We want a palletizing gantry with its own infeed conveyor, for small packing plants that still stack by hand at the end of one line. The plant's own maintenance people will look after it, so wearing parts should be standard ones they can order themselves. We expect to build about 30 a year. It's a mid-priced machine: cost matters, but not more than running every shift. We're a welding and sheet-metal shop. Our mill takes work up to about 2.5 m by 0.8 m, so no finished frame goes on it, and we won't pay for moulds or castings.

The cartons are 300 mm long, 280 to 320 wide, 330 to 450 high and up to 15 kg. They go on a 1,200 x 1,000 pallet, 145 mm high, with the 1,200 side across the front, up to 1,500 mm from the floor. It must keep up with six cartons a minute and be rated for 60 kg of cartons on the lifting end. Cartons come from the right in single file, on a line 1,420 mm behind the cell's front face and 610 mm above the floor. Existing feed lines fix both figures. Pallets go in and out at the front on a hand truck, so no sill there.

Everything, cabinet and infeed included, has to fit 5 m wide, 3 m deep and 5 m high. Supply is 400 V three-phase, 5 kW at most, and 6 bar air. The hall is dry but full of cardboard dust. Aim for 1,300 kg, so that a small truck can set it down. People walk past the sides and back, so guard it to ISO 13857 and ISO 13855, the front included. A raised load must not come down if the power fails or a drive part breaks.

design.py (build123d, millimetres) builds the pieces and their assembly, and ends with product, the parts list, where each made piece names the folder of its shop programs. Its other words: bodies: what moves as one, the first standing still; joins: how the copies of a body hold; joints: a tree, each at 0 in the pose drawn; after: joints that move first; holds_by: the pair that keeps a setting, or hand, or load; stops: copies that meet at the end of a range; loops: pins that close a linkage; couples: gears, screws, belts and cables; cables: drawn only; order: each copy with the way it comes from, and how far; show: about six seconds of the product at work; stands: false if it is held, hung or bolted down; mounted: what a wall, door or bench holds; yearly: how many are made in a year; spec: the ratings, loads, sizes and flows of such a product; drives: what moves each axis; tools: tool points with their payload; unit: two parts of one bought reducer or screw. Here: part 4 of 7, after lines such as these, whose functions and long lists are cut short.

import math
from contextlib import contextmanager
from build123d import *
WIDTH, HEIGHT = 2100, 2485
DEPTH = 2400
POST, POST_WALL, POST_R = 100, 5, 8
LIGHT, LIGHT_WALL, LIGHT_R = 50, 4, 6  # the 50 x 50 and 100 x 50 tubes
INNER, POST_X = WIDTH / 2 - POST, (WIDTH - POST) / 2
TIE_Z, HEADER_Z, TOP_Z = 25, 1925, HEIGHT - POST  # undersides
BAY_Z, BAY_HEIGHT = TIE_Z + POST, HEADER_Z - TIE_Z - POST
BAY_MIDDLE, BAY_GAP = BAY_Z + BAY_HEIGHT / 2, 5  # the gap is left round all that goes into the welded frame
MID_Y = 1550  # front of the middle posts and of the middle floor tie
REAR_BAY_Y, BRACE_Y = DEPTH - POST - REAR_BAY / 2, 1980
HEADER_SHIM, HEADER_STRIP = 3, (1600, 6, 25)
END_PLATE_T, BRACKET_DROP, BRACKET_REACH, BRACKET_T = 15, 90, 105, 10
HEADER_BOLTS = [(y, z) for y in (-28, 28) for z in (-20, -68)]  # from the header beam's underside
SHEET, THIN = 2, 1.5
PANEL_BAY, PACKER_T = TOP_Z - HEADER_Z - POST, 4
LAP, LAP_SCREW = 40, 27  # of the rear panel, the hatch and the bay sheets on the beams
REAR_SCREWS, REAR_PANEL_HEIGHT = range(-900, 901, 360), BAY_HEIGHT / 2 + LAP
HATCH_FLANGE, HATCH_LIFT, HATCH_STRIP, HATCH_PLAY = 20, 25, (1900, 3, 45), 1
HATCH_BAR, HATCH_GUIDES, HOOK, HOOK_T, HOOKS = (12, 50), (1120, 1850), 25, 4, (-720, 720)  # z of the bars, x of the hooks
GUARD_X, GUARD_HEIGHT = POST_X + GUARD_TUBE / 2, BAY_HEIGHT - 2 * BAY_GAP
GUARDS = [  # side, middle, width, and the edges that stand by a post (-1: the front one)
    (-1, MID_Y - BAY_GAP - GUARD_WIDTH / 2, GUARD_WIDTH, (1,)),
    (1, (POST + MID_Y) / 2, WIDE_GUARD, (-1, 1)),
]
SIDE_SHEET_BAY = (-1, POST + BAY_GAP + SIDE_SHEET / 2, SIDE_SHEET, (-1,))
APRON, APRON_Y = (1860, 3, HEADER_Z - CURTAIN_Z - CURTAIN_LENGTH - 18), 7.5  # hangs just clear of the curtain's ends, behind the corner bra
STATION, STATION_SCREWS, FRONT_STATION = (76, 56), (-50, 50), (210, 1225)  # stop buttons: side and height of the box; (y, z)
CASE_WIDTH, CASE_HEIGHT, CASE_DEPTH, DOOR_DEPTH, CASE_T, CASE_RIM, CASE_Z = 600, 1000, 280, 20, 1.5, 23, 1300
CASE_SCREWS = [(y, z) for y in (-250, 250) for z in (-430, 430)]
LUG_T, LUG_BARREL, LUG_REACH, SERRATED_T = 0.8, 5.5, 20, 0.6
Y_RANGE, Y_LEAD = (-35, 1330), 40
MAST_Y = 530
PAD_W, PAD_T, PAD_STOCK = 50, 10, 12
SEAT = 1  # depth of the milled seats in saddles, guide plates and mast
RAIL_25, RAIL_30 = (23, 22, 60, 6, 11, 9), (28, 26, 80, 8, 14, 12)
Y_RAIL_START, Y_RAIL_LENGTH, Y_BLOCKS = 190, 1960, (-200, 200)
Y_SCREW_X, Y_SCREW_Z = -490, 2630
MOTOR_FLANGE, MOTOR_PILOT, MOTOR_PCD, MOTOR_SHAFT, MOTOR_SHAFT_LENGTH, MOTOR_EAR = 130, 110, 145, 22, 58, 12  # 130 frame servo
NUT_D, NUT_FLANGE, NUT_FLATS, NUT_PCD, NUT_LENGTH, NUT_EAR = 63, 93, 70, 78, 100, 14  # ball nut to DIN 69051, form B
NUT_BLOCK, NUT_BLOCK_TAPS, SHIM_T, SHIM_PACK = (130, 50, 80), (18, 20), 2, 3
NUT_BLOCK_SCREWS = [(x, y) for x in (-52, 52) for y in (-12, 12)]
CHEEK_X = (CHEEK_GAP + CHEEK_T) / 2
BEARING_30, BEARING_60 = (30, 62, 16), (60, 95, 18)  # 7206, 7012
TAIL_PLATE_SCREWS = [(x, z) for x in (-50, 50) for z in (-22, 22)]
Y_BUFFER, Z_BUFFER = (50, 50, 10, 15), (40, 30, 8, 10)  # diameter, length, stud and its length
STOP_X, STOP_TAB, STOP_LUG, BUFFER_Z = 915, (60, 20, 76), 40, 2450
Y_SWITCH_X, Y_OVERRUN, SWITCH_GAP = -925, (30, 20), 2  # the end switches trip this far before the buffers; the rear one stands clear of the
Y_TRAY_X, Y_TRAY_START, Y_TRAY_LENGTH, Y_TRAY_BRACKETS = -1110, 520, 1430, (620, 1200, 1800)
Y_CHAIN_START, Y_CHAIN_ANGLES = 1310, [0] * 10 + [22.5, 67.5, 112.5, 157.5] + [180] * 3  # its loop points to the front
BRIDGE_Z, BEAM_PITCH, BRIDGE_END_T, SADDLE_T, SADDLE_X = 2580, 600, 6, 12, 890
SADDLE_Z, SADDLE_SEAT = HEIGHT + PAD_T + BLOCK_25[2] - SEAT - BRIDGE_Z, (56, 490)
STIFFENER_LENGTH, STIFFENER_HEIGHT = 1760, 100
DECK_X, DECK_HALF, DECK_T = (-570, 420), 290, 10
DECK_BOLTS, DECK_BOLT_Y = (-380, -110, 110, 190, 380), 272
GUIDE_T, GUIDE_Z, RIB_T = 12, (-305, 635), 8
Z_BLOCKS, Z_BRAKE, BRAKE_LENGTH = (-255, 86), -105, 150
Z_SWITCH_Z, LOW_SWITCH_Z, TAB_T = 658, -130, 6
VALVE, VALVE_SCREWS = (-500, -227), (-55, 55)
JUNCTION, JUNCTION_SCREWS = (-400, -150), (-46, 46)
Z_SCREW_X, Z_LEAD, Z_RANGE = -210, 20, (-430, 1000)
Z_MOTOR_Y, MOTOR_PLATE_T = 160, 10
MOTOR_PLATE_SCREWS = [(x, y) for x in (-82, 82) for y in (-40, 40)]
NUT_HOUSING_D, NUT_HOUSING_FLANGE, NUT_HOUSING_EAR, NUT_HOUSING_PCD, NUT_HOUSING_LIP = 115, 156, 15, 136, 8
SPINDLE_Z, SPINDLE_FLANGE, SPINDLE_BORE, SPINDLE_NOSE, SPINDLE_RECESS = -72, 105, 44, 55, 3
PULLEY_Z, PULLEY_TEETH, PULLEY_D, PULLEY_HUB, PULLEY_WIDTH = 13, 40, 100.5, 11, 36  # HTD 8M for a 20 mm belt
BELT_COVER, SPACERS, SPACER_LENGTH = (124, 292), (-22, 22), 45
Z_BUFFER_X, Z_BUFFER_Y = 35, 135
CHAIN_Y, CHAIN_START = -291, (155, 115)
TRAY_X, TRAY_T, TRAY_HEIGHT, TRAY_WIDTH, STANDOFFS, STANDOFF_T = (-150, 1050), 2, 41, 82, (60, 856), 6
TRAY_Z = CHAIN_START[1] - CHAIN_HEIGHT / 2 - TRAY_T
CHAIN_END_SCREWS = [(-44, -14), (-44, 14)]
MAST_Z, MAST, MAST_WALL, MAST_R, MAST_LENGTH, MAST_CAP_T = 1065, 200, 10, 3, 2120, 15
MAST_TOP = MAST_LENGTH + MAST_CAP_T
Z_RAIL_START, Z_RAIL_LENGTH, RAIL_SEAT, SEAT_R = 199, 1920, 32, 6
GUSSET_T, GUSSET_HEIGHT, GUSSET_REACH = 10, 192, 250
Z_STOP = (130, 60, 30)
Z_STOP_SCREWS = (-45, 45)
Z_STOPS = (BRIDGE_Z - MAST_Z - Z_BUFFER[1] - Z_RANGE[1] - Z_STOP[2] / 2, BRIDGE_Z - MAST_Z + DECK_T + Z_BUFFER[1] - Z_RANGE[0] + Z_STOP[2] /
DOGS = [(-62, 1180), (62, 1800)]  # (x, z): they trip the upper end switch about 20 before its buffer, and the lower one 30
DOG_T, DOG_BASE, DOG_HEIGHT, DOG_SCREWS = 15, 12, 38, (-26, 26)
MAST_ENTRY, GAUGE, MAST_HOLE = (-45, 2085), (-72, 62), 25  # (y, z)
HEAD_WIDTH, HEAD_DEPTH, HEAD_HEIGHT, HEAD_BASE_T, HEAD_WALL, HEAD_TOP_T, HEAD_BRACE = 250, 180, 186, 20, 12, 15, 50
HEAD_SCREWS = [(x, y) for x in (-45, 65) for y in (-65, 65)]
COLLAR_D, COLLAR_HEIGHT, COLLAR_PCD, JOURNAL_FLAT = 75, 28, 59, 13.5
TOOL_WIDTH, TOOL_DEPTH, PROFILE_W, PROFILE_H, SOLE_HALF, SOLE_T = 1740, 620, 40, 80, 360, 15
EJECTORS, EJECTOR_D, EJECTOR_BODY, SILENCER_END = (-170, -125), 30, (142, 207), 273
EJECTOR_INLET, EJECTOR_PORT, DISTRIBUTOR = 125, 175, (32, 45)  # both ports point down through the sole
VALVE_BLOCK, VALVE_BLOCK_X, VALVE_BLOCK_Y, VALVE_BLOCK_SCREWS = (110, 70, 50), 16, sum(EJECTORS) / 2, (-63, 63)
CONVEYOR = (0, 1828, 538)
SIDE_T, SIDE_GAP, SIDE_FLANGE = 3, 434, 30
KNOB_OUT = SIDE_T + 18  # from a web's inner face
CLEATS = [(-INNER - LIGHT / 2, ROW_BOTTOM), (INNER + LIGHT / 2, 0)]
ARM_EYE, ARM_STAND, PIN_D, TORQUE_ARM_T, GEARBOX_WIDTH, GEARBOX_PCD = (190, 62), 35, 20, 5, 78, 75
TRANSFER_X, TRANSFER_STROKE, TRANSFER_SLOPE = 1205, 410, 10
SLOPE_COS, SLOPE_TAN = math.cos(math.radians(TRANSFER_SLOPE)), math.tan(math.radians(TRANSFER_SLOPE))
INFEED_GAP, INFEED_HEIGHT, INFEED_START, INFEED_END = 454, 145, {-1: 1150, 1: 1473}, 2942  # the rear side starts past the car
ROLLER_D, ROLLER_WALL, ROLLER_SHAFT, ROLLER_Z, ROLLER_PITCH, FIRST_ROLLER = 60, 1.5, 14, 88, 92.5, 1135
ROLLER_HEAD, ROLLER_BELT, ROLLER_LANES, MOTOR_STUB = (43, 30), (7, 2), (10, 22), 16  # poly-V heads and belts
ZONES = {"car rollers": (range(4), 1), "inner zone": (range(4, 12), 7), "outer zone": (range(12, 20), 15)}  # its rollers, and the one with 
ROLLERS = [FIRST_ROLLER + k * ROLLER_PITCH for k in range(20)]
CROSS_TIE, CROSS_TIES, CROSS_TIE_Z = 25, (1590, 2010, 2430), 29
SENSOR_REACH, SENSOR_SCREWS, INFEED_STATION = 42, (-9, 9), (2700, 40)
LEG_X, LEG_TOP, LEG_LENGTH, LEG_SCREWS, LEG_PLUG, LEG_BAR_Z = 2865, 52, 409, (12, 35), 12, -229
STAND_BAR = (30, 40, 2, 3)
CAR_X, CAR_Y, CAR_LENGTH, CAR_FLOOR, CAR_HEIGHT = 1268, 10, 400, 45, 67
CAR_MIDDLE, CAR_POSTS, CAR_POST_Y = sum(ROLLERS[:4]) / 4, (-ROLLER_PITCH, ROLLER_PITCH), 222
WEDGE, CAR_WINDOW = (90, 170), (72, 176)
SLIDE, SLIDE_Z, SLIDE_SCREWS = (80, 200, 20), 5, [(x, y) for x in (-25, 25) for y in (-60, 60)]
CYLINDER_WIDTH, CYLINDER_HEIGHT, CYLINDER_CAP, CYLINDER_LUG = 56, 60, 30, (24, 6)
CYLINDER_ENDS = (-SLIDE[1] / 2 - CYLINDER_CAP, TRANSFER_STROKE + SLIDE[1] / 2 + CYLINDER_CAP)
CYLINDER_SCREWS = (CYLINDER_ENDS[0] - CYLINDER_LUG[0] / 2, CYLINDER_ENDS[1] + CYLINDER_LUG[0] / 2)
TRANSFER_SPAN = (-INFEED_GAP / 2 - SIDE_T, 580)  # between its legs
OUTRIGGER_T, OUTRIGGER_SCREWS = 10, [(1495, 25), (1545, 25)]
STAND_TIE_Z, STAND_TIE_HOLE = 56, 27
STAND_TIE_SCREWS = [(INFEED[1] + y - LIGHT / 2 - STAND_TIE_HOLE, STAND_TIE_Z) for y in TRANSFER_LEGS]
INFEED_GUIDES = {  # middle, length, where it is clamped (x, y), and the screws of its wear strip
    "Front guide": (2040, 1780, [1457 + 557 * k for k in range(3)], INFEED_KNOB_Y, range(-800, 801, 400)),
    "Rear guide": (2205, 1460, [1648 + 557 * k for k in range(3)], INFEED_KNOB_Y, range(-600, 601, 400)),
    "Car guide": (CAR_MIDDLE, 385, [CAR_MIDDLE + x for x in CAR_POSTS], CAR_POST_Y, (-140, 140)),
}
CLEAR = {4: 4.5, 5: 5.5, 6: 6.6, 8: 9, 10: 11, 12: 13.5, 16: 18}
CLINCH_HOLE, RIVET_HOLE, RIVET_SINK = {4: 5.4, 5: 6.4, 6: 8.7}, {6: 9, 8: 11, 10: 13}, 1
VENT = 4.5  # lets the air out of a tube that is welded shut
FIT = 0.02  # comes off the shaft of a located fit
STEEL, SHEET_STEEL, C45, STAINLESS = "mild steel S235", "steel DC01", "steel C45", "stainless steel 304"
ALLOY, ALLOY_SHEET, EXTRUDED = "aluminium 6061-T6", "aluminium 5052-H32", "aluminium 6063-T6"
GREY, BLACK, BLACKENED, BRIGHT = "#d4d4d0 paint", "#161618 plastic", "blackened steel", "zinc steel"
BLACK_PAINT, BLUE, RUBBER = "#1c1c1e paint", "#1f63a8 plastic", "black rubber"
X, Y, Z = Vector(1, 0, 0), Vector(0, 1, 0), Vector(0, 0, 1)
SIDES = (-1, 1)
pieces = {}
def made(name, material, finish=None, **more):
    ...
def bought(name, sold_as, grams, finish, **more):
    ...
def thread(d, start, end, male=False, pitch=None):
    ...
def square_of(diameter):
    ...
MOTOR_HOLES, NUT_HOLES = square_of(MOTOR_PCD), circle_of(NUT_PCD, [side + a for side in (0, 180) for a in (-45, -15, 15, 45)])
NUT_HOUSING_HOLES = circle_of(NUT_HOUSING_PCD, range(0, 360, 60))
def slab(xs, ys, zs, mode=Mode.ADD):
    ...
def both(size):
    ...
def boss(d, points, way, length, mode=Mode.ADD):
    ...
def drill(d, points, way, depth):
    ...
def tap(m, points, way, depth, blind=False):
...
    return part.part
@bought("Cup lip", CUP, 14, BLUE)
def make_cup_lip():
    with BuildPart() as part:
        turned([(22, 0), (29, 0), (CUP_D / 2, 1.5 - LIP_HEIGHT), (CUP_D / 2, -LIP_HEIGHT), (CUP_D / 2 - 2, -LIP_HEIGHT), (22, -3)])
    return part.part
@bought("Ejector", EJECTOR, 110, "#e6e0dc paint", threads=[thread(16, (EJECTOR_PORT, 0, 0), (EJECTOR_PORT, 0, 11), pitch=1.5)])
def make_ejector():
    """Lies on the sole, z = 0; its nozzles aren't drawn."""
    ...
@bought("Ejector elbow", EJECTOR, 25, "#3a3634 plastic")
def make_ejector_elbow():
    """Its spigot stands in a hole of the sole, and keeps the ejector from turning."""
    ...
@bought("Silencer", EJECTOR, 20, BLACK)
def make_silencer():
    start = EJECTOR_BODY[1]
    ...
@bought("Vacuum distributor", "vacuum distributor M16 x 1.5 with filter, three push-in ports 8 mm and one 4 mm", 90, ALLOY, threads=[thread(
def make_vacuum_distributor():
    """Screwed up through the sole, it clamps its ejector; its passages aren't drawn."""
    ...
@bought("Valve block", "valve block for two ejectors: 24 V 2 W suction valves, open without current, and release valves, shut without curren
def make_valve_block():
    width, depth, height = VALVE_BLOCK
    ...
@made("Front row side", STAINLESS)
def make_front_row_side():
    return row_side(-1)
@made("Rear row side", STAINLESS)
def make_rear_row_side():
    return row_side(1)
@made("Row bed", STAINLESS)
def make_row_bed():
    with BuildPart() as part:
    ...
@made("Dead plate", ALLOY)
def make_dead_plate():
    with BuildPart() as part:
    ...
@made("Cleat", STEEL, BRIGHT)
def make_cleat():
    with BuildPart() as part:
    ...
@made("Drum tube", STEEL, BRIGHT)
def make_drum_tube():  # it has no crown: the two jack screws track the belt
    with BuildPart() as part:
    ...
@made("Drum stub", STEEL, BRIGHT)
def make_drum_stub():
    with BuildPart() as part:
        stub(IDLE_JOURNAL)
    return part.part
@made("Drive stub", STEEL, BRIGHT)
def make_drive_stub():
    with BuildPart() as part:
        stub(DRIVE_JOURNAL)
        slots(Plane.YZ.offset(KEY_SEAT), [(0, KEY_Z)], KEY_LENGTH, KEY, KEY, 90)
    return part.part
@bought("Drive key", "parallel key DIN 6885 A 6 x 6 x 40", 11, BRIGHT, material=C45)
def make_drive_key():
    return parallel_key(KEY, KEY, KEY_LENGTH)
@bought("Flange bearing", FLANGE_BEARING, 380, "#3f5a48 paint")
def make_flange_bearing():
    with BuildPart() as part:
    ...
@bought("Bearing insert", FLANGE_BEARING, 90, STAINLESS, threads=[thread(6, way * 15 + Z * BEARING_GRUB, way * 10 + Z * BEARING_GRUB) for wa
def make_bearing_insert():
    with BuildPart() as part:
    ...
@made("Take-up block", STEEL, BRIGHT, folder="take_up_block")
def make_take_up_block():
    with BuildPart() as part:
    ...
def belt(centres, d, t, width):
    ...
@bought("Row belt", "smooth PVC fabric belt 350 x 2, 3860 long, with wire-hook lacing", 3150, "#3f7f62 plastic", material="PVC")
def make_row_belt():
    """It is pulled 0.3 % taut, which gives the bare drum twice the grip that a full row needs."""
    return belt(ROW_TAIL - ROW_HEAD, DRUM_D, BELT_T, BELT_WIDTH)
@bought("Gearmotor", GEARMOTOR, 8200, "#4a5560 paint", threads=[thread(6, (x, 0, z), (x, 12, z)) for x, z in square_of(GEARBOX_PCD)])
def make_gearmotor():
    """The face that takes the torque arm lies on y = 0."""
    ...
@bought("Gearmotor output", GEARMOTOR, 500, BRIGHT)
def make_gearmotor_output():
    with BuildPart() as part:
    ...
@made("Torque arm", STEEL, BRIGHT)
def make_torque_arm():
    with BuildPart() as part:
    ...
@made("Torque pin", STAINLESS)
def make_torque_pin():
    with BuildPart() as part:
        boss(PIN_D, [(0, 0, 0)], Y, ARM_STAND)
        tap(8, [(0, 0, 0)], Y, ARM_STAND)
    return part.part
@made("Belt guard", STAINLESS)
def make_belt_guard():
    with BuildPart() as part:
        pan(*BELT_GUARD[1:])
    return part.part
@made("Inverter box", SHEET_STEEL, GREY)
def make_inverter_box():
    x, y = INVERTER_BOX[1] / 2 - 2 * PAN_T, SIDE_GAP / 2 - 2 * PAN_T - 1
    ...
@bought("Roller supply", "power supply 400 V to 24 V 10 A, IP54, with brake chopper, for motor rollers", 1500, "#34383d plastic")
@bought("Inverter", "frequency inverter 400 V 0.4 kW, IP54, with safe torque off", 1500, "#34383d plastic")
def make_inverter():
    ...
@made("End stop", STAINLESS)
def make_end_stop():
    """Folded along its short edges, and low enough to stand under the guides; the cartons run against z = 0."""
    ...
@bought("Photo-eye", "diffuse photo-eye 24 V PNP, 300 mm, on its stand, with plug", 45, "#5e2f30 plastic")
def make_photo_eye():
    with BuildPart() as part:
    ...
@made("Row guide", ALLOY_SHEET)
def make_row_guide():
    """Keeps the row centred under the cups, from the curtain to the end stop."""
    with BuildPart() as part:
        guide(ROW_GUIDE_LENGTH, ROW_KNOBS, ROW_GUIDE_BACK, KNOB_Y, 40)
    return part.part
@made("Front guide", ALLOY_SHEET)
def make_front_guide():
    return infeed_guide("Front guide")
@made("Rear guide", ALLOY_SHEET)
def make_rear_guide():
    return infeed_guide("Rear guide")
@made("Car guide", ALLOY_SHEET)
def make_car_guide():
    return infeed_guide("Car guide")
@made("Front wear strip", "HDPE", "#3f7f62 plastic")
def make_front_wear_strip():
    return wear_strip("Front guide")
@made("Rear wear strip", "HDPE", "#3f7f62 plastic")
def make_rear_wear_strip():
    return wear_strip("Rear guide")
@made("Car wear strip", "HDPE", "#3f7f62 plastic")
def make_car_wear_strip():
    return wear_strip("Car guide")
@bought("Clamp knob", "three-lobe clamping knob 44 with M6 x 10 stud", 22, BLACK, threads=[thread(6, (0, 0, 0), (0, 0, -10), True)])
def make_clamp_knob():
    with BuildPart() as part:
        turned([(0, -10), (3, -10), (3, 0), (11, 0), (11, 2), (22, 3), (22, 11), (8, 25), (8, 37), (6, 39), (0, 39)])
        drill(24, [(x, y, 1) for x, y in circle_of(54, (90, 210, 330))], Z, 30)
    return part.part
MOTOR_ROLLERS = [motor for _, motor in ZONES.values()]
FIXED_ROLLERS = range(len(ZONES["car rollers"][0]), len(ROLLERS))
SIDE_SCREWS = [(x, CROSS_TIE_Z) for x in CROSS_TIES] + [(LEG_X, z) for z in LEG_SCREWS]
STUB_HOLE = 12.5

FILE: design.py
def infeed_side(side):
    """The web's inner face lies on y = 0. The front one runs on past the car, where its holes let a key reach the car's rollers."""
    start, top, way = INFEED_START[side], INFEED_HEIGHT - 2 * SIDE_T, side * Y
    stubs = [ROLLERS[k] for k in MOTOR_ROLLERS if k in FIXED_ROLLERS and side > 0]
    with BuildPart() as part:
        slab((start, INFEED_END), (0, side * SIDE_T), (0, top))
        flange((start, 0, top), (INFEED_END, 0, top), Z, way, SIDE_T, SIDE_T + SIDE_FLANGE)
        drill(CLEAR[8], [(x, 0, ROLLER_Z) for x in ROLLERS if x > start and x not in stubs] + [(x, 0, z) for x, z in SIDE_SCREWS], way, SIDE_T)
        drill(CLINCH_HOLE[6], [(x, side * KNOB_OUT, INFEED_HEIGHT) for x in INFEED_GUIDES["Rear guide" if side > 0 else "Front guide"][2]], -Z, SIDE_T)
        if side < 0:
            drill(CLINCH_HOLE[6], [(TRANSFER_X, 0, z) for z in LEG_SCREWS], way, SIDE_T)
        else:
            drill(STUB_HOLE, [(x, 0, ROLLER_Z) for x in stubs], way, SIDE_T)
            drill(CLEAR[8], [(x, 0, z) for x, z in OUTRIGGER_SCREWS], way, SIDE_T)
            drill(CLINCH_HOLE[5], [(INFEED_STATION[0] + u, 0, INFEED_STATION[1]) for u in STATION_SCREWS], way, SIDE_T)
    return part.part


@made("Front infeed side", STAINLESS)
def make_front_infeed_side():
    return infeed_side(-1)


@made("Rear infeed side", STAINLESS)
def make_rear_infeed_side():
    return infeed_side(1)


@made("Cross tie", ALLOY)
def make_cross_tie():
    with BuildPart() as part:
        slab(both(CROSS_TIE), both(INFEED_GAP), both(CROSS_TIE))
        for s in SIDES:
            tap(8, [(0, s * INFEED_GAP / 2, 0)], -s * Y, 20, blind=True)
        tap(4, [(0, y, CROSS_TIE / 2) for y in SENSOR_SCREWS], -Z, 10, blind=True)  # for a sensor
    return part.part


ROLLER = "conveyor roller 60 x 1.5 for 454 between frames, sealed bearings, poly-V head 43, M8 shaft ends"
MOTOR_ROLLER = "motor roller 60 for 454 between frames, 24 V 35 W brushless, geared 30:1, 2.4 Nm, 0.3 m/s, poly-V head 43"
ROLLER_BEARINGS = (ROLLER_HEAD[1] + 16, INFEED_GAP - 18)  # their inner faces
SHAFT_THREADS = [thread(8, (0, 0, 0), (0, 0, 16)), thread(8, (0, 0, INFEED_GAP), (0, 0, INFEED_GAP - 16))]


@bought("Motor roller", MOTOR_ROLLER, 1150, BRIGHT)
@bought("Roller", ROLLER, 1030, BRIGHT)
def make_roller():
    """From its front end; its bearings and the ribs of its head aren't drawn."""
    r, bore, (head, length), (first, last) = ROLLER_D / 2, ROLLER_SHAFT / 2 + 0.05, ROLLER_HEAD, ROLLER_BEARINGS
    with BuildPart() as part:
        turned([(bore, 3), (head / 2, 3), (head / 2, length), (r, length + 2), (r, INFEED_GAP - 4), (bore, INFEED_GAP - 4),
                (bore, last), (r - ROLLER_WALL, last), (r - ROLLER_WALL, first), (bore, first)])
    return part.part


def roller_shaft():
    boss(ROLLER_SHAFT, [(0, 0, 0)], Z, INFEED_GAP)
    boss(ROLLER_SHAFT + 5, [(0, 0, ROLLER_BEARINGS[0] + 0.1), (0, 0, ROLLER_BEARINGS[1] - 2.1)], Z, 2)  # circlips
    tap(8, [(0, 0, 0)], Z, 16)


@bought("Roller shaft", ROLLER, 540, BRIGHT, threads=SHAFT_THREADS)
def make_roller_shaft():
    with BuildPart() as part:
        roller_shaft()
        tap(8, [(0, 0, INFEED_GAP)], -Z, 16)
    return part.part


@bought("Roller motor", MOTOR_ROLLER, 1750, BRIGHT, threads=[SHAFT_THREADS[0], thread(12, (0, 0, INFEED_GAP + MOTOR_STUB), (0, 0, INFEED_GAP), True, SWITCH_PITCH)])
def make_roller_motor():
    """Shaft, motor and gear; the lead leaves by the hollow stub, whose nut takes the torque."""
    with BuildPart() as part:
        roller_shaft()
        boss(ROLLER_D - 2 * ROLLER_WALL - 1, [(0, 0, ROLLER_BEARINGS[1] - 6)], -Z, 240)
        boss(12, [(0, 0, INFEED_GAP)], Z, MOTOR_STUB)
    return part.part


@bought("Roller belt", "elastic poly-V belt PJ 314, three ribs", 7, RUBBER, material="rubber")
def make_roller_belt():
    """It is stretched 2 % over the heads; its ribs are left off."""
    return belt(ROLLER_PITCH, ROLLER_HEAD[0], ROLLER_BELT[1], ROLLER_BELT[0])


@bought("Gap sensor", "diffuse photo-eye 24 V PNP, 100 mm, on a bracket for the gap between rollers, with plug", 50, "#5e2f30 plastic")
def make_gap_sensor():
    """Looks up at the carton's bottom."""
    with BuildPart() as part:
        slab((-SENSOR_REACH, 8), both(30), (0, 2))
        slab([x - SENSOR_REACH for x in both(14)], both(30), (0, 36))
        drill(10, [(-SENSOR_REACH, 0, 36)], -Z, 1)
        drill(CLEAR[4], [(0, y, 0) for y in SENSOR_SCREWS], Z, 2)
    return part.part


@made("Stand leg", STAINLESS)
def make_stand_leg():
    with BuildPart() as part:
        light_tube(Plane.XY.offset(LEG_TOP - LEG_LENGTH / 2), LEG_LENGTH)
        rivet_holes(8, [(0, -LIGHT / 2, z) for z in LEG_SCREWS], Y, LIGHT_WALL)
    return part.part


@made("Stand bar", STAINLESS)
def make_stand_bar():
    with BuildPart() as part:
        tube(Plane.XZ, INFEED_GAP - 2 * LIGHT, *STAND_BAR)
        drill(VENT, [(0, 0, -STAND_BAR[1] / 2)], Z, STAND_BAR[2])
    return part.part


@made("Leg plug", STAINLESS)
def make_leg_plug():
    with BuildPart() as part:
        with BuildSketch():
            RectangleRounded(LIGHT, LIGHT, LIGHT_R)
        extrude(amount=-LEG_PLUG)
        tap(12, [(0, 0, 0)], -Z, LEG_PLUG)
    return part.part


LEVELLING_FOOT = "levelling foot 64, M12 x 110"


@bought("Foot pad", LEVELLING_FOOT, 70, BLACK)
def make_foot_pad():
    with BuildPart() as part:
        turned([(0, 0), (32, 0), (32, 12), (15, 24), (12, 42), (0, 42)])
    return part.part


@bought("Foot stem", LEVELLING_FOOT, 100, STAINLESS, threads=[thread(12, (0, 0, 150), (0, 0, 42), True)])
def make_foot_stem():
    with BuildPart() as part:
        boss(12, [(0, 0, 42)], Z, 108)
    return part.part


# ---------------------------------------------------------------- transfer
# The car is the infeed's last four rollers. Car and carton pull down the slope with 52 N; the cylinder pushes up with 147 N (3 bar) and down with 88 N (1.8 bar),
# so that either way the car stays under the 150 N that needs no guard.
SLOPE = Pos(TRANSFER_X, 0, SLIDE_Z) * Rot(TRANSFER_SLOPE, 0, 0)  # the middle of the slide's top; y runs up the slope
BEAM_DROP = CYLINDER_HEIGHT + LIGHT / 2
BEAM_MIDDLE = sum(TRANSFER_SPAN) / 2 / SLOPE_COS - BEAM_DROP * SLOPE_TAN
CAR_SENSOR = (CAR_MIDDLE + SENSOR_REACH, 0)


@made("Transfer leg", STAINLESS)
def make_transfer_leg():
    """The front one is screwed to the infeed's side; in the rear one the same holes vent the beam."""
    with BuildPart() as part:
        light_tube(Plane.XY.offset(LEG_TOP - LEG_LENGTH / 2), LEG_LENGTH)
        far_wall_holes(6, [(0, -LIGHT / 2, z) for z in LEG_SCREWS], Y, LIGHT)
    return part.part


@made("Transfer beam", STAINLESS)
def make_transfer_beam():
    """Runs along x with its top toward +y; its ends are cut parallel, to stand plumb."""
    half, lean = (TRANSFER_SPAN[1] - TRANSFER_SPAN[0]) / SLOPE_COS / 2, LIGHT * SLOPE_TAN
    with BuildPart() as part:
        light_tube(Plane.YZ, 2 * half + lean)
        for s in SIDES:
            prism(Plane.XY, [(s * (half - lean), -s * LIGHT), (s * (half + lean), s * LIGHT), (s * (half + lean), -s * LIGHT)], 2 * LIGHT, True, Mode.SUBTRACT)
        rivet_holes(8, [(x - BEAM_MIDDLE, LIGHT / 2, 0) for x in CYLINDER_SCREWS], -Y, LIGHT_WALL)
    return part.part


@made("Outrigger", STAINLESS)
def make_outrigger():
    """Reaches from the beam, under the car's way, to the infeed's rear side."""
    root, z, end = TRANSFER_X + LIGHT / 2, SLIDE_Z - BEAM_DROP / SLOPE_COS + (INFEED_GAP + OUTRIGGER_T) / 2 * SLOPE_TAN, OUTRIGGER_SCREWS[1][0] + 20
    with BuildPart() as part:
        prism(Plane.XZ, [(root, z - 18), (root + 60, z - 18), (end, 0), (end, 42), (INFEED_START[1], 42), (root + 30, z + 18), (root, z + 18)], -OUTRIGGER_T)
        tap(8, [(x, 0, w) for x, w in OUTRIGGER_SCREWS], Y, OUTRIGGER_T)
    return part.part


@made("Stand tie", STAINLESS)
def make_stand_tie():
    """Holds a leg to the right floor tie, x = 0; its slot lets the feet be levelled."""
    x, leg, (low, high) = 2 * SIDE_T, TRANSFER_X - WIDTH / 2, (STAND_TIE_Z + z for z in both(48))
    with BuildPart() as part:
        prism(Plane.XZ, [(x, low), (40, low), (leg + 18, 150), (leg + 18, 215), (leg - 18, 215), (20, high), (x, high)], SIDE_T)
        flange((x, 0, low), (x, 0, high), -X, -Y, SIDE_T, 45)
        slots(Plane.YZ, [(-STAND_TIE_HOLE, STAND_TIE_Z)], 22, 12, SIDE_T, 90)
    return part.part


CYLINDER = "rodless air cylinder 25 x 410 with heavy-duty ball guide, end cushions and two end switches"
SLIDE_RAIL = (30, 10)


@bought("Transfer cylinder", CYLINDER, 3300, ALLOY)
def make_transfer_cylinder():
    """Barrel, guide rail and end caps; both ports are in the upper cap."""
    base, (start, end), (width, height) = -CYLINDER_HEIGHT, CYLINDER_ENDS, SLIDE_RAIL
    with BuildPart() as part:
        slab(both(CYLINDER_WIDTH), CYLINDER_ENDS, (base, -SLIDE[2] - 2))
        slab(both(width), CYLINDER_ENDS, (base, -height))
        for ys in ((start, start + CYLINDER_CAP), (end - CYLINDER_CAP, end)):
            slab(both(CYLINDER_WIDTH), ys, (base, -height))
        prism(Plane.XZ.offset(-start - CYLINDER_CAP), [(-width / 2, -12), (2 - width / 2, -15), (-width / 2, -18)], start - end + 2 * CYLINDER_CAP, mode=Mode.SUBTRACT)
        prism(Plane.XZ.offset(-start - CYLINDER_CAP), [(width / 2, -12), (width / 2 - 2, -15), (width / 2, -18)], start - end + 2 * CYLINDER_CAP, mode=Mode.SUBTRACT)
        slab(both(40), (start - CYLINDER_LUG[0], end + CYLINDER_LUG[0]), (base, base + CYLINDER_LUG[1]))
        drill(CLEAR[8] + 1, [(0, y, base) for y in CYLINDER_SCREWS], Z, CYLINDER_LUG[1])
    return part.part


@bought("Transfer slide", CYLINDER, 900, BLACKENED, threads=[thread(6, (x, y, 0), (x, y, -12)) for x, y in SLIDE_SCREWS])
def make_transfer_slide():
    (width, length, height), r, top = SLIDE, SLIDE_RAIL[0] / 2 + 0.05, 0.05 - SLIDE_RAIL[1]
    half = [(r, -height), (r, -18), (r - 2, -15), (r, -12), (r, top)]
    with BuildPart() as part:
        slab(both(width), both(length), (-height, 0))
        prism(Plane.XZ, half + [(-x, z) for x, z in half[::-1]], length, True, Mode.SUBTRACT)
        tap(6, [(x, y, 0) for x, y in SLIDE_SCREWS], -Z, 12)
    return part.part


@made("Car wedge", STAINLESS)
def make_car_wedge():
    """Lies on the slide, its length along x; its walls are cut to the slope, so that the pan stands level on them."""
    width, length = WEDGE
    rise = lambda x: (CAR_FLOOR - SLIDE_Z) / SLOPE_COS - x * SLOPE_TAN
    with BuildPart() as part:
        channel(length, width, SIDE_T, rise(-length))
        prism(Plane.XZ, [(-length, rise(-length)), (length, rise(length)), (length, rise(-length))], 2 * width, True, Mode.SUBTRACT)
        drill(CLEAR[6], [(y, x, 0) for x, y in SLIDE_SCREWS], Z, SIDE_T)
    return part.part


@made("Car pan", STAINLESS)
def make_car_pan():
    """Its window leads to the wedge's screws; the motor roller's stub drops into the notch."""
    wall, z, (zone, motor) = INFEED_GAP / 2, ROLLER_Z - CAR_FLOOR, ZONES["car rollers"]
    with BuildPart() as part:
        channel(CAR_LENGTH, INFEED_GAP + 2 * SIDE_T, SIDE_T, CAR_HEIGHT)
        with BuildSketch(), Locations((TRANSFER_X - CAR_X, -CAR_Y - 8)):
            RectangleRounded(*CAR_WINDOW, 8)
        extrude(amount=SIDE_T, mode=Mode.SUBTRACT)
        for s in SIDES:
            drill(CLEAR[8], [(ROLLERS[k] - CAR_X, s * wall, z) for k in zone if s < 0 or k != motor], s * Y, SIDE_T)
        slots(Plane.XZ.offset(-wall), [(ROLLERS[motor] - CAR_X, z + CAR_HEIGHT / 2)], CAR_HEIGHT + STUB_HOLE, STUB_HOLE, -SIDE_T, 90)
        drill(CLEAR[6], [(CAR_MIDDLE + x - CAR_X, CAR_POST_Y - CAR_Y, 0) for x in CAR_POSTS], Z, SIDE_T)
        drill(CLINCH_HOLE[4], [(CAR_SENSOR[0] - CAR_X, CAR_SENSOR[1] + y - CAR_Y, 0) for y in SENSOR_SCREWS], Z, SIDE_T)
    return part.part


CAR_POST = INFEED_HEIGHT - CAR_FLOOR - SIDE_T


@made("Guide post", ALLOY)
def make_guide_post():
    with BuildPart() as part:
        boss(PIN_D, [(0, 0, 0)], Z, CAR_POST)
        tap(6, [(0, 0, 0)], Z, 16, blind=True)
        tap(6, [(0, 0, CAR_POST)], -Z, 16, blind=True)
    return part.part


# ---------------------------------------------------------------- standard fasteners
FASTENERS = {"Cap screw": "ISO4762", "Button screw": "ISO7380", "Countersunk screw": "ISO10642", "Set screw": "ISO4026",
             "Lock nut": "ISO10511", "Thin nut": "ISO4035", "Clinch nut": "CLINCH", "Washer": "ISO7089"}


def socket(across, top, depth):
    with BuildSketch(Plane.XY.offset(top)) as sketch:
        RegularPolygon(across / 2, 6, major_radius=False)
    extrude(sketch.sketch, amount=-depth, mode=Mode.SUBTRACT)


def shank(m, length):
    return [(0, -length), (m / 2 - 0.6, -length), (m / 2, 0.6 - length)]


def make_cap_screw(m, length):
    head, key = {4: (7, 3), 5: (8.5, 4), 6: (10, 5), 8: (13, 6), 10: (16, 8)}[m]
    with BuildPart() as part:
        turned(shank(m, length) + [(m / 2, 0), (head / 2, 0), (head / 2, m), (0, m)])
        socket(key, m, 0.55 * m)
    return part.part


def make_button_screw(m, length):
    head, key = {4: (7.6, 2.5), 5: (9.5, 3), 6: (10.5, 4), 8: (14, 5), 10: (17.5, 6)}[m]
    with BuildPart() as part:
        turned(shank(m, length) + [(m / 2, 0), (head / 2, 0), (head / 2, 0.12 * m), (0.38 * head, 0.4 * m), (0.24 * head, 0.55 * m), (0, 0.55 * m)])
        socket(key, 0.55 * m, 0.33 * m)
    return part.part


def make_countersunk_screw(m, length):
    with BuildPart() as part:
        turned(shank(m, length) + [(m / 2, -0.62 * m), (1.12 * m, 0), (0, 0)])
        socket(3, 0, 0.4 * m)
    return part.part


def make_set_screw(m, length):
    with BuildPart() as part:
        turned(shank(m, length) + [(m / 2, 0), (0, 0)])
        socket(m / 2, 0, 0.6 * m)
    return part.part


def hexagon_nut(m, across, height):
    with BuildPart() as part:
        with BuildSketch():
            RegularPolygon(across / 2, 6, major_radius=False)
            Circle(m / 2, mode=Mode.SUBTRACT)
        extrude(amount=height)
    return part.part


def make_lock_nut(m):
    across, height, top = {4: (7, 3.2, 5), 5: (8, 4.7, 6.2), 6: (10, 5.2, 7), 10: (16, 8.4, 11.4)}[m]
    with BuildPart() as part:
        add(hexagon_nut(m, across, height))
        turned([(m / 2, height), (0.47 * across, height), (0.4 * across, top), (m / 2, top)])
    return part.part


def make_thin_nut(m, pitch=None):
    return hexagon_nut(m, *{8: (13, 4), 12: (18, 6)}[m])


def make_clinch_nut(m):
    """In the stainless sheets it is of the hardened stainless kind."""
    outside, height = {4: (7.9, 2), 5: (8.7, 2), 6: (11, 4)}[m]
    with BuildPart() as part:
        turned([(m / 2, -0.9), (CLINCH_HOLE[m] / 2, -0.9), (CLINCH_HOLE[m] / 2, 0), (outside / 2, 0), (outside / 2, height), (m / 2, height)])
    return part.part


WASHERS = {5: (5.3, 10, 1), 6: (6.4, 12, 1.6), 8: (8.4, 16, 1.6), 10: (10.5, 20, 2)}


def washer(bore, outside, t):
    with BuildPart() as part:
        turned([(bore / 2, 0), (outside / 2, 0), (outside / 2, t), (bore / 2, t)])
    return part.part


def make_washer(m):
    return washer(*WASHERS[m])


# ---------------------------------------------------------------- where each copy goes, in the order of assembly
places, bodies, joins, order = {}, {"frame": []}, [], []
bench = {"body": "frame", "origin": Location(), "steps": order}


@contextmanager
def working(**changes):
    """Sets the body, the origin or the list of steps for the copies that follow."""
    before = dict(bench)
    bench.update(changes)
    yield
    bench.update(before)

def motion(way, travel):
    """way: the direction that a copy comes from, or several moves from its place outward."""
    turn = Location(bench["origin"].position).inverse() * bench["origin"]
    listed = lambda v: [round(c, 6) for c in (turn * Pos(v)).position]
    if isinstance(way, str):
        return {"in_place": way}
    if isinstance(way, list):
        return {"path": [listed(v) for v in way]}
    return {} if way is None else {"from": listed(way), "travel": travel}


@contextmanager
def group(name, way, travel=0, **changes):
    """What is built aside and then put in as one."""
    steps, arrival = [], motion(way, travel)
    with working(steps=steps, **changes):
        yield
    bench["steps"] += [{"group": name, "steps": steps}, {"put": ["@" + name], **arrival}]


def copy_of(piece, place, body=None):
    places.setdefault(piece, []).append(bench["origin"] * place)
    name = f"{piece}-{len(places[piece])}"
    bodies.setdefault(body or bench["body"], []).append(name)
    return name


def step(names, way=None, travel=0):
    bench["steps"].append({"put": names, **motion(way, travel)})
    return names


def put(piece, place, way=None, travel=0, body=None, **joined):
    """One copy in a step of its own; weld=[...] and the like name what it is joined to."""
    name = step([copy_of(piece, place, body)], way, travel)[0]
    joins.extend([name, other, how] for how, others in joined.items() for other in others)
    return name

def fastener(kind, m, length=None):
    size = f"M{m}x{length}" if length else f"M{m}"
    pieces[f"{kind} {size}"] = {"bought": f"{FASTENERS[kind]} {size}", "finish": BLACKENED if kind in ("Cap screw", "Set screw") else BRIGHT}
    return f"{kind} {size}"


def facing(point, way, x_dir=None):
    return Plane(point, x_dir=x_dir, z_dir=way).location


def screws(kind, m, length, points, way, washer=False, beyond=()):
    """points: where the heads bear; way: where the shanks point; beyond: the further moves of the way out.
    Every screw on the two axes, the tool and the conveyor's drive is set with medium threadlocker."""
    if washer:
        step([copy_of(fastener("Washer", m), facing(p, -way)) for p in points], [-way * 10, *beyond] if beyond else -way, 10)
        points = [Vector(p) - way * WASHERS[m][2] for p in points]
    return step([copy_of(fastener(kind, m, length), facing(p, -way)) for p in points], [-way * (length + 2), *beyond] if beyond else -way, length + 2)


def nuts(kind, m, points, way, travel=20, washer=False):
    if washer:
        step([copy_of(fastener("Washer", m), facing(p, way)) for p in points], way, travel)
        points = [Vector(p) + way * WASHERS[m][2] for p in points]
    return step([copy_of(fastener(kind, m), facing(p, way)) for p in points], way, travel)


def press_in(piece, sheet, points, out, how="press"):
    """Nuts, plugs and grommets; out: the side that they come from."""
    joins.extend([name, sheet, how] for name in step([copy_of(piece, facing(p, out, Y if abs(out.X) > 0.5 else X)) for p in points], out, 20))


def clinch(m, sheet, points, out):
    press_in(fastener("Clinch nut", m), sheet, points, out)


def earth_lugs(name, point, out, ways):
    """A serrated washer on metal that is masked from the paint, and a ring terminal for each lead. Gives the top of the stack."""
    put("Serrated lock washer", facing(point, out), out, 20)
    for k, way in enumerate(ways):
        put("Earth lug", facing(Vector(point) + out * (SERRATED_T + k * LUG_T), out, way), out, 20)
        named[name, k] = places["Earth lug"][-1]
    return Vector(point) + out * (SERRATED_T + len(ways) * LUG_T)


def earth_stud(name, point, way, t, lead):
    screws(BUTTON, 5, 12, [point], way)
    nuts("Lock nut", 5, [earth_lugs(name, Vector(point) + way * t, way, [lead])], way)


def through_bolts(m, length, points, way, grip):
    """Button screws with lock nuts on the far side."""
    screws(BUTTON, m, length, points, way)
    nuts("Lock nut", m, [Vector(p) + way * grip for p in points], way, 10)


def stop_station(name, place):
    with within(place):
        put("Stop station", Pos(), Z, 30)
        named[name] = bench["origin"]
        screws(CAP, 5, 10, [(x, 0, 3) for x in STATION_SCREWS], -Z)


def switch(point, nose, seat, nut_way, piece="Proximity switch"):
    """Its gap is set by its thread; seat: where its locknut bears, from its origin toward the nose."""
    step([copy_of(fastener("Thin nut", 12, SWITCH_PITCH), facing(Vector(point) + nose * seat, nose))], nut_way, 30)
    put(piece, facing(point, nose), -nose, 70)


def within(place):
    return working(origin=bench["origin"] * place)


def turn(side):
    """Turns +x toward that side."""
    return Rot(0, 0, 0 if side > 0 else 180)


CAP, BUTTON = "Cap screw", "Button screw"
named = {}  # what joints, stops, drives and cables refer to


def guard_place(side, y):
    """A guard lies flat: x across, y up, z outward."""
    return facing((side * GUARD_X, y, BAY_MIDDLE), side * X, side * Y)


def weld_frame():
    """MIG fillets all round, ground flush on the outer faces."""
    corners = [(s, y) for s in SIDES for y in (POST / 2, DEPTH - POST / 2)]
    feet = step([copy_of("Foot plate", Pos(s * POST_X, y, 0)) for s, y in corners])
    posts = [put("Front post" if y < POST else "Rear post", Pos(s * POST_X, y, POST_MIDDLE) * turn(-s), Z, 100, weld=[foot]) for (s, y), foot in zip(corners, feet)]
    pairs, ties, headers, middles, tops, bearers = {-1: posts[:2], 1: posts[2:]}, {}, {}, {}, {}, {}
    for s, hand in zip(SIDES, ("Left", "Right")):
        ties[s] = put(f"{hand} floor tie", Pos(s * POST_X, DEPTH / 2, TIE_Z + POST / 2), s * X, 200, weld=pairs[s])
        middles[s] = put("Middle post", Pos(s * POST_X, MID_Y + LIGHT / 2, BAY_MIDDLE) * turn(-s), Z, 100, weld=[ties[s]])
        headers[s] = put(f"{hand} header beam", Pos(s * POST_X, DEPTH / 2, HEADER_Z + POST / 2), s * X, 200, weld=pairs[s] + [middles[s]])
        strut = put("Header strut", Pos(s * (INNER + LIGHT / 2), MID_Y + LIGHT / 2, TOP_Z - PANEL_BAY / 2), Z, 100, weld=[headers[s]])
        with group(f"{hand.lower()} top beam", Z, 200):  # its pad is welded on, milled and tapped while the beam is still loose
            tops[s] = put("Side top beam", Pos(s * POST_X, DEPTH / 2, TOP_Z + POST / 2) * Rot(0, 0, s * 90))
            put("Rail pad" if s < 0 else "Plain rail pad", Pos(s * POST_X, Y_RAIL_START, HEIGHT), Z, 50, weld=[tops[s]])
        joins.extend([tops[s], other, "weld"] for other in pairs[s] + [strut])
        x, z = CLEATS[s > 0]
        bearers[s] = put("Conveyor bearer", Pos(x, REAR_BAY_Y, CONVEYOR[2] + z - LIGHT / 2), s * X, 200, weld=[middles[s], pairs[s][1]])
    put("Bearer brace", facing((-INNER - LIGHT / 2, BRACE_Y, BAY_Z + BRACE_RISE / 2), -X, Y + Z), X, 100, weld=[ties[-1], bearers[-1]])
    for z in sorted({z for y, z in CASE_SCREWS}):
        rail = put("Cabinet rail", Pos(LIGHT / 2 - WIDTH / 2, REAR_BAY_Y, CASE_Z + z), -X, 100, weld=[middles[-1], posts[1]])
        press_in("Frame rivet nut", rail, [(-WIDTH / 2, REAR_BAY_Y + y, CASE_Z + z) for y, w in CASE_SCREWS if w == z], -X, "stake")
    for s, y, width, edges in GUARDS + [SIDE_SHEET_BAY]:
        with within(guard_place(s, y)):
            for host, tabs in zip([ties[s], headers[s]] + [middles[s] if edge > 0 else pairs[s][0] for edge in edges], guard_tabs(s, width, edges)):
                joins.extend([tab, host, "weld"] for tab in step([copy_of("Guard tab", place) for place in tabs], Z, 70))
    press_in("Frame rivet nut", ties[1], [(WIDTH / 2, y, z) for y, z in STAND_TIE_SCREWS], X, "stake")
    put("Middle floor tie", Pos(0, MID_Y + POST / 2, TIE_Z + POST / 2), Z, 200, weld=ties.values())
    put("Rear floor tie", Pos(0, DEPTH - POST / 2, TIE_Z + POST / 2), Z, 200, weld=posts[1::2])
    put("Rear rail", Pos(0, DEPTH - LIGHT / 2, BAY_MIDDLE), Y, 100, weld=posts[1::2])
    front = put("Front top beam", Pos(0, POST / 2, TOP_Z + POST / 2), Z, 200, weld=posts[::2] + list(tops.values()))
    rear = put("Rear top beam", Pos(0, DEPTH - POST / 2, TOP_Z + POST / 2) * turn(-1), Z, 200, weld=posts[1::2] + list(tops.values()))
    for s in SIDES:
        for y, way in Y_STOPS:
            put("Y stop tab", Pos(s * STOP_X, y - way.Y * STOP_TAB[1] / 2, BUFFER_Z) * turn(s), -s * X, 80, weld=[tops[s]])
    for y in Y_SWITCHES:
        put("Y switch tab", Pos(Y_SWITCH_X, y, HEIGHT), Z, 50, weld=[tops[-1]])
    joins.extend([cheek, front, "weld"] for cheek in step([copy_of("Motor cheek", Pos(Y_SCREW_X + s * CHEEK_X, 0, HEIGHT)) for s in SIDES], -Y, 150))
    brackets = [put("Y tray bracket", Pos(-WIDTH / 2, y, Y_TRAY_Z), -X, 100, weld=[tops[-1]]) for y in Y_TRAY_BRACKETS]
    tray = put("Y chain tray", Pos(Y_TRAY_X, Y_TRAY_MIDDLE, Y_TRAY_Z) * Rot(0, 0, 90), Z, 100, weld=brackets)
    clinch(5, tray, [(Y_TRAY_X + v, Y_CHAIN_START - u, Y_TRAY_Z) for u, v in CHAIN_END_SCREWS], -Z)
    press_in("Frame rivet nut", rear, [(Y_SCREW_X + x, DEPTH, TOP_Z + POST / 2 + z) for x, z in TAIL_PLATE_SCREWS], Y, "stake")
    for (s, y), name in zip(corners, posts):
        for z in HATCH_GUIDES if y > POST else ():
            put("Hatch bar", Pos(s * (INNER + LAP + HATCH_PLAY + HATCH_BAR[0] / 2), DEPTH, z) * Rot(0, 90, 0), Y, 30, weld=[name])
        press_in("Frame rivet nut", name, [(s * INNER, y + v, HEADER_Z + z) for v, z in HEADER_BOLTS], -s * X, "stake")
    for end, y in (("Front", POST / 2), ("Rear", DEPTH - POST / 2)):
        out, inside = -Y if y < POST else Y, INNER - HEADER_SHIM - END_PLATE_T
        with group(f"{end.lower()} header", out, 200):
            beam = put("Header beam", Pos(0, y, HEADER_Z + POST / 2) * turn(-out.Y))
            for s in SIDES:
                plate = put("Header end plate", Pos(s * (INNER - HEADER_SHIM), y, HEADER_Z) * turn(-s), s * X, 50, weld=[beam])
                put("Corner bracket", Pos(s * inside, y, HEADER_Z) * turn(-s), -Z, 100, weld=[beam, plate])
            if y > POST:
                put("Header strip", Pos(0, y - POST / 2 + POST_R + HEADER_STRIP[1] / 2, HEADER_Z), -Z, 40, weld=[beam])
                for x in HOOKS:
                    put("Hatch hook", Pos(x, DEPTH + HOOK, BAY_MIDDLE + REAR_PANEL_HEIGHT + HATCH_LIFT + HOOK_T) * Rot(180, 0, 0), Y, 30, weld=[beam])
            else:
                put("Front apron", Pos(0, y + APRON_Y, HEADER_Z), -Z, 40, weld=[beam])
        step([copy_of("Header shim", facing((s * INNER, y, HEADER_Z + (POST - BRACKET_DROP) / 2), -s * X, -s * Y)) for s in SIDES], out, 120)
        for s in SIDES:
            screws(CAP, 10, 40, [(s * inside, y + v, HEADER_Z + z) for v, z in HEADER_BOLTS], s * X, washer=True, beyond=[-s * X * 112])


Y_STOPS = [(MAST_Y + y - way.Y * (STOP_LUG / 2 + Y_BUFFER[1]), way) for y, way in zip(Y_RANGE, (Y, -Y))]  # the buffers' seats
Y_SWITCHES = [MAST_Y + y + s * ((BEAM_PITCH + POST) / 2 - overrun) for y, s, overrun in zip(Y_RANGE, SIDES, Y_OVERRUN)]  # each looks up at a bridge beam
Y_SWITCH_Z = BRIDGE_Z - LIGHT - SWITCH_GAP - SWITCH_NOSE


def fit_y_guides():
    for s in SIDES:
        with within(facing((s * POST_X, Y_RAIL_START, HEIGHT + PAD_T), Z, Y)):
            put("Y rail", Pos(), Z, 50)
            screws(CAP, 6, 20, [(x, 0, RAIL_25[1] - RAIL_25[5]) for x in rail_holes(RAIL_25, Y_RAIL_LENGTH)], -Z)
            for y in Y_BLOCKS[::-1]:
                put("Y block", Pos(MAST_Y + y - Y_RAIL_START, 0, 0), -X, MAST_Y + y - Y_RAIL_START + 60, "bridge")
        for k, (y, way) in enumerate(Y_STOPS):
            named["Y buffer", k] = put("Y buffer", facing((s * STOP_X, y, BUFFER_Z), way), way, 30)
    for y in Y_SWITCHES:
        switch((Y_SWITCH_X, y, Y_SWITCH_Z), Z, HEIGHT + TAB_T - Y_SWITCH_Z, Z)


SWITCH_TABS = [Pos(-20, 8 - GUIDE_FACE, GUIDE_Z[1]), Pos(GUIDE_FACE + TAB_T / 2, -55, GUIDE_Z[1])]
Z_SWITCH_REACH = (0, GUIDE_FACE - MAST / 2 - SWITCH_GAP - SWITCH_NOSE)  # the upper end switch sees a dog; the other sees the mast's top pass, and checks the encoder's count
Z_SWITCHES = [(tab * Pos(-TAB_T / 2 - x, -2, Z_SWITCH_Z - GUIDE_Z[1])).position for tab, x in zip(SWITCH_TABS, Z_SWITCH_REACH)]
LOW_SWITCH_AT = LOW_SWITCH - Y * (MAST / 2 + DOG_HEIGHT + SWITCH_GAP + SWITCH_NOSE)  # the lower end switch
STIFFENER_Z = -LIGHT - STIFFENER_HEIGHT / 2


def weld_bridge():
    beams = step([copy_of("Bridge beam", Pos(0, s * BEAM_PITCH / 2, -LIGHT / 2) * turn(-s)) for s in SIDES])
    for s, beam in zip(SIDES, beams):
        named["stiffener", s] = put("Bridge stiffener", Pos(0, s * (BEAM_PITCH + LIGHT) / 2, STIFFENER_Z), -Z, 60, weld=[beam])
    for s in SIDES:
        saddle = put("Saddle", Pos(s * POST_X, 0, SADDLE_Z) * turn(s), Z, 80, weld=beams)
        put("Bridge end plate", Pos(s * (BEAM_LENGTH + BRIDGE_END_T) / 2, 0, 0), s * X, 50, weld=beams + [saddle])
        named["lug"] = put("Y stop lug", Pos(s * STOP_X, 0, SADDLE_Z), -Z, 50, weld=[saddle])
    put("Y chain arm", Pos(-WIDTH / 2, Y_CHAIN_END, 0), Z, 50, weld=beams[1:])
    standoffs = [put("Tray standoff", Pos(x, CHAIN_Y, 0), Z, 50, weld=beams[:1]) for x in STANDOFFS]
    tray = put("Chain tray", Pos(TRAY_MIDDLE, CHAIN_Y, TRAY_Z), Z, 50, weld=standoffs)
    clinch(5, tray, [(CHAIN_START[0] + x, CHAIN_Y + y, TRAY_Z) for x, y in CHAIN_END_SCREWS], -Z)
    with group("carriage", [Z * 3, Y * 60, Z * 400]):
        put("Deck", Pos())
        for hand, piece, place, tab, holes in zip(("Front", "Side"), ("Guide plate", "Side guide plate"), GUIDES, SWITCH_TABS, FOOT_SCREWS):
            with group(f"{hand.lower()} upright", Z, 350):  # welded and milled by itself
                plate, back = put(piece, place), place * Pos(0, -GUIDE_T, 0)
                foot = put(f"{hand} foot", back * Pos(0, 0, DECK_T), Z, 700, weld=[plate])
                put(f"{hand} rib", back * Pos(0, 0, DECK_T + GUIDE_T) * Rot(0, 0, -90), Z, 700, weld=[foot, plate])
                put("Lower rib", back * Rot(0, 0, -90), -Z, 400, weld=[foot, plate])
                put("Switch tab", tab, Z, 50, weld=[plate])
            screws(CAP, 10, 25, [p + Z * (DECK_T + GUIDE_T) for p in holes], -Z, washer=True)
    for s in SIDES:
        for way in SIDES:
            press_in("Stiffener plug", named["stiffener", s], [(way * STIFFENER_LENGTH / 2, s * (BEAM_PITCH + LIGHT) / 2, STIFFENER_Z)], way * X)
        screws(CAP, 10, 30, [(x, s * DECK_BOLT_Y, -LIGHT_WALL) for x in DECK_BOLTS], Z, beyond=[-Z * LIGHT])
        nuts("Lock nut", 10, [(x, s * DECK_BOLT_Y, DECK_T) for x in DECK_BOLTS], Z, washer=True)
    put("Junction box", Pos(*JUNCTION, 0), -Z, 50)
    screws(CAP, 5, 12, [(JUNCTION[0], JUNCTION[1] + y, -5) for y in JUNCTION_SCREWS], Z)
    put("Brake valve", Pos(*VALVE, 0), -Z, 80)
    screws(CAP, 5, 12, [(VALVE[0] + x, VALVE[1], -3) for x in VALVE_SCREWS], Z)


def fit_z_drive():
    with within(Pos(Z_SCREW_X, 0, 0)):
        with group("nut unit", -Z, 120):
            put("Z nut housing", Rot(180, 0, 0))
            for k in (2, 1):
                place = Pos(0, 0, -k * BEARING_60[2])
                step([copy_of("Z outer ring", place), copy_of("Z inner ring", place, "Z spindle")], Z, 60)
            put("Z nut spindle", Pos(0, 0, SPINDLE_Z), -Z, 130, "Z spindle")
            put("Spindle locknut", Pos(), Z, 60, "Z spindle")
        screws(CAP, 8, 25, [(x, y, -NUT_HOUSING_EAR) for x, y in NUT_HOUSING_HOLES], Z, washer=True)
        with group("Z motor", -Z, 100, origin=bench["origin"] * Pos(0, Z_MOTOR_Y, -MOTOR_PLATE_T)):
            put("Z motor plate", Pos())
            step([copy_of("Z motor", Rot(0, 0, -90)), copy_of("Z motor shaft", Pos(), "Z rotor")], -Z, 80)
            screws(CAP, 8, 20, [(x, y, -MOTOR_EAR) for x, y in MOTOR_HOLES], Z)
        screws(CAP, 8, 20, [(x, Z_MOTOR_Y + y, DECK_T) for x, y in MOTOR_PLATE_SCREWS], -Z, washer=True)
        put("Spindle key", Pos(SPINDLE_KEY_SEAT, 0, SPINDLE_Z + SPINDLE_KEY_Z) * Rot(90, 0, 0), X, 20, "Z spindle")
        for piece, y, bore, body in (("Spindle pulley", 0, SPINDLE_NOSE - 2 * FIT, "Z spindle"), ("Motor pulley", Z_MOTOR_Y, MOTOR_SHAFT, "Z rotor")):
            with working(body=body):
                put(piece, Pos(0, y, PULLEY_Z), Z, 60)
                for s in SIDES:
                    screws("Set screw", 6, 10, [(0, y + s * (bore / 2 + 10), PULLEY_Z + PULLEY_HUB / 2)], -s * Y)
        put("Z belt", Pos(0, Z_MOTOR_Y / 2, PULLEY_Z + (PULLEY_HUB + PULLEY_WIDTH) / 2), "wound")
        step([copy_of("Spacer", Pos(x, Z_MOTOR_Y / 2, DECK_T)) for x in SPACERS], Z, 60)
        put("Z belt cover", Pos(0, Z_MOTOR_Y / 2, DECK_T + SPACER_LENGTH + SHEET), Z, 60)
        screws(BUTTON, 5, 10, [(x, Z_MOTOR_Y / 2, DECK_T + SPACER_LENGTH + SHEET) for x in SPACERS], -Z)
        seat = SPINDLE_Z + SPINDLE_RECESS - NUT_EAR
        step([copy_of("Z screw", Pos(0, 0, MAST_Z - BRIDGE_Z), "mast"), copy_of("Z nut", Pos(0, 0, seat) * Rot(180, 0, 0), "Z spindle")], -Z, 900)
        with working(body="Z spindle"):
            screws(CAP, 8, 30, [(x, y, seat) for x, y in NUT_HOLES], Z)
    named["Z buffer", 0] = put("Z buffer", Pos(-Z_BUFFER_X, Z_BUFFER_Y, DECK_T), Z, 30)
    named["Z buffer", 1] = put("Z buffer", facing((Z_BUFFER_X, Z_BUFFER_Y, 0), -Z), -Z, 30)
    put("Nut shim", Pos(Y_SCREW_X, 0, DECK_T), Z, 50)
    put("Y nut block", Pos(Y_SCREW_X, NUT_BLOCK[1] / 2, Y_SCREW_Z - BRIDGE_Z), Z, 50)
    screws(CAP, 10, 30, [(Y_SCREW_X + x, y, 0) for x, y in NUT_BLOCK_SCREWS], Z, washer=True)


def collar(z, angle):
    put("Screw collar", Pos(Z_SCREW_X, 0, z) * Rot(0, 0, angle), Z, 200 if z else 50)
    screws(CAP, 6, 40, [(Z_SCREW_X + x, y, z + COLLAR_HEIGHT) for x, y in square_of(COLLAR_PCD)], -Z)


def build_mast():
    """TIG-welded aluminium."""
    half = MAST / 2
    with group("mast", -Z, 2300):
        sole = put("Mast sole", Pos())
        mast = put("Mast tube", Pos(), Z, 50, weld=[sole])
        put("Mast cap", Pos(0, 0, MAST_LENGTH), Z, 50, weld=[mast])
        for piece, x, y, angle in [("Side gusset", half, 0, 0), ("Front gusset", 0, -half, -90), ("Front gusset", 0, half, 90)] + [("Side gusset", -half, s * (half - GUSSET_T / 2 - 3), 180) for s in SIDES]:
            put(piece, Pos(x, y, 0) * Rot(0, 0, angle), Z, 250, weld=[sole, mast])
        press_in("Mast grommet", mast, [(-half, *MAST_ENTRY)], -X, "snap")
        collar(*COLLARS[0])
        step([copy_of("Switch dog", Pos(x, -half, z)) for x, z in DOGS], -Y, 50)
        screws(CAP, 6, 20, [(x, -half - DOG_BASE, z + w) for x, z in DOGS for w in DOG_SCREWS], Y)
        for out, seats in zip((-Y, X), GUIDE_SEATS):
            with within(facing(out * (half - SEAT) + Z * Z_RAIL_START, out, Z)):
                put("Z rail", Pos(), Z, 50)
                screws(CAP, 8, 25, [(x, 0, RAIL_30[1] - RAIL_30[5]) for x in rail_holes(RAIL_30, Z_RAIL_LENGTH)], -Z)
                for z in seats:
                    along = BRIDGE_Z + z - MAST_Z - Z_RAIL_START
                    put("Z brake" if z == Z_BRAKE else "Z block", Pos(along, 0, 0), X, Z_RAIL_LENGTH - along + 100, "bridge")
    for place, seats in zip(GUIDES, GUIDE_SEATS):
        with working(body="bridge", origin=BRIDGE * place):
            for z in seats:
                for s in SIDES:
                    screws(CAP, 10, 25, [(x, -GUIDE_T, w) for x, w in guide_screws([z]) if x * s > 0], Y, washer=True)
    for k, z in enumerate(Z_STOPS[::-1]):
        named["Z stop", k] = put("Z stop", Pos(0, half, z), Y, 50)
        screws(CAP, 10, 70, [(x, half + Z_STOP[1], z) for x in Z_STOP_SCREWS], -Y)
    with group("head", Z, 200, origin=MAST_FOOT * Pos(0, 0, MAST_TOP)):
        base = put("Head base", Pos())
        walls = [put("Head outer wall", Pos(HEAD_LEFT, 0, 0), -X, 50, weld=[base]), put("Head inner wall", Pos(HEAD_RIGHT - HEAD_WALL, 0, 0), Z, 50, weld=[base])]
        put("Head gusset", Pos(HEAD_RIGHT, 0, HEAD_BASE_T), X, 100, weld=[base, walls[1]])
        top = put("Head top", Pos(Z_SCREW_X, 0, HEAD_CLEAR), Z, 50, weld=walls)
        for s, wall in zip(SIDES, walls):
            put("Head brace", Pos(Z_SCREW_X + s * (HEAD_WIDTH / 2 - HEAD_WALL), 0, HEAD_CLEAR) * turn(-s), -Y, 200, weld=[wall, top])
    screws(CAP, 10, 35, [(x, y, MAST_TOP + HEAD_BASE_T) for x, y in HEAD_SCREWS], -Z)
    collar(*COLLARS[1])
    put("Screw locknut", Pos(Z_SCREW_X, 0, Z_LOCKNUT), Z, 70)
    put("Screw locknut", facing((Z_SCREW_X, 0, -SOLE_T), -Z), -Z, 40)
    for z, angle in COLLARS:
        with within(Pos(Z_SCREW_X, 0, z + COLLAR_HEIGHT / 2) * Rot(0, 0, angle)):
            screws("Set screw", 8, 25, [(-JOURNAL_FLAT - 25, 0, 0)], X)
    put("Air gauge", Pos(half, *GAUGE), X, 30)
    for y in EJECTORS:
        step([copy_of(piece, Pos(0, y, 0)) for piece in ("Ejector", "Ejector elbow", "Silencer")], [Z * 12, X * 300])
        put("Vacuum distributor", Pos(EJECTOR_PORT, y, -SOLE_T), -Z, 40)
    put("Valve block", Pos(VALVE_BLOCK_X, VALVE_BLOCK_Y, -SOLE_T), -Z, 60)
    screws(CAP, 5, 12, [(VALVE_BLOCK_X + x, VALVE_BLOCK_Y, -SOLE_T - 3) for x in VALVE_BLOCK_SCREWS], Z)
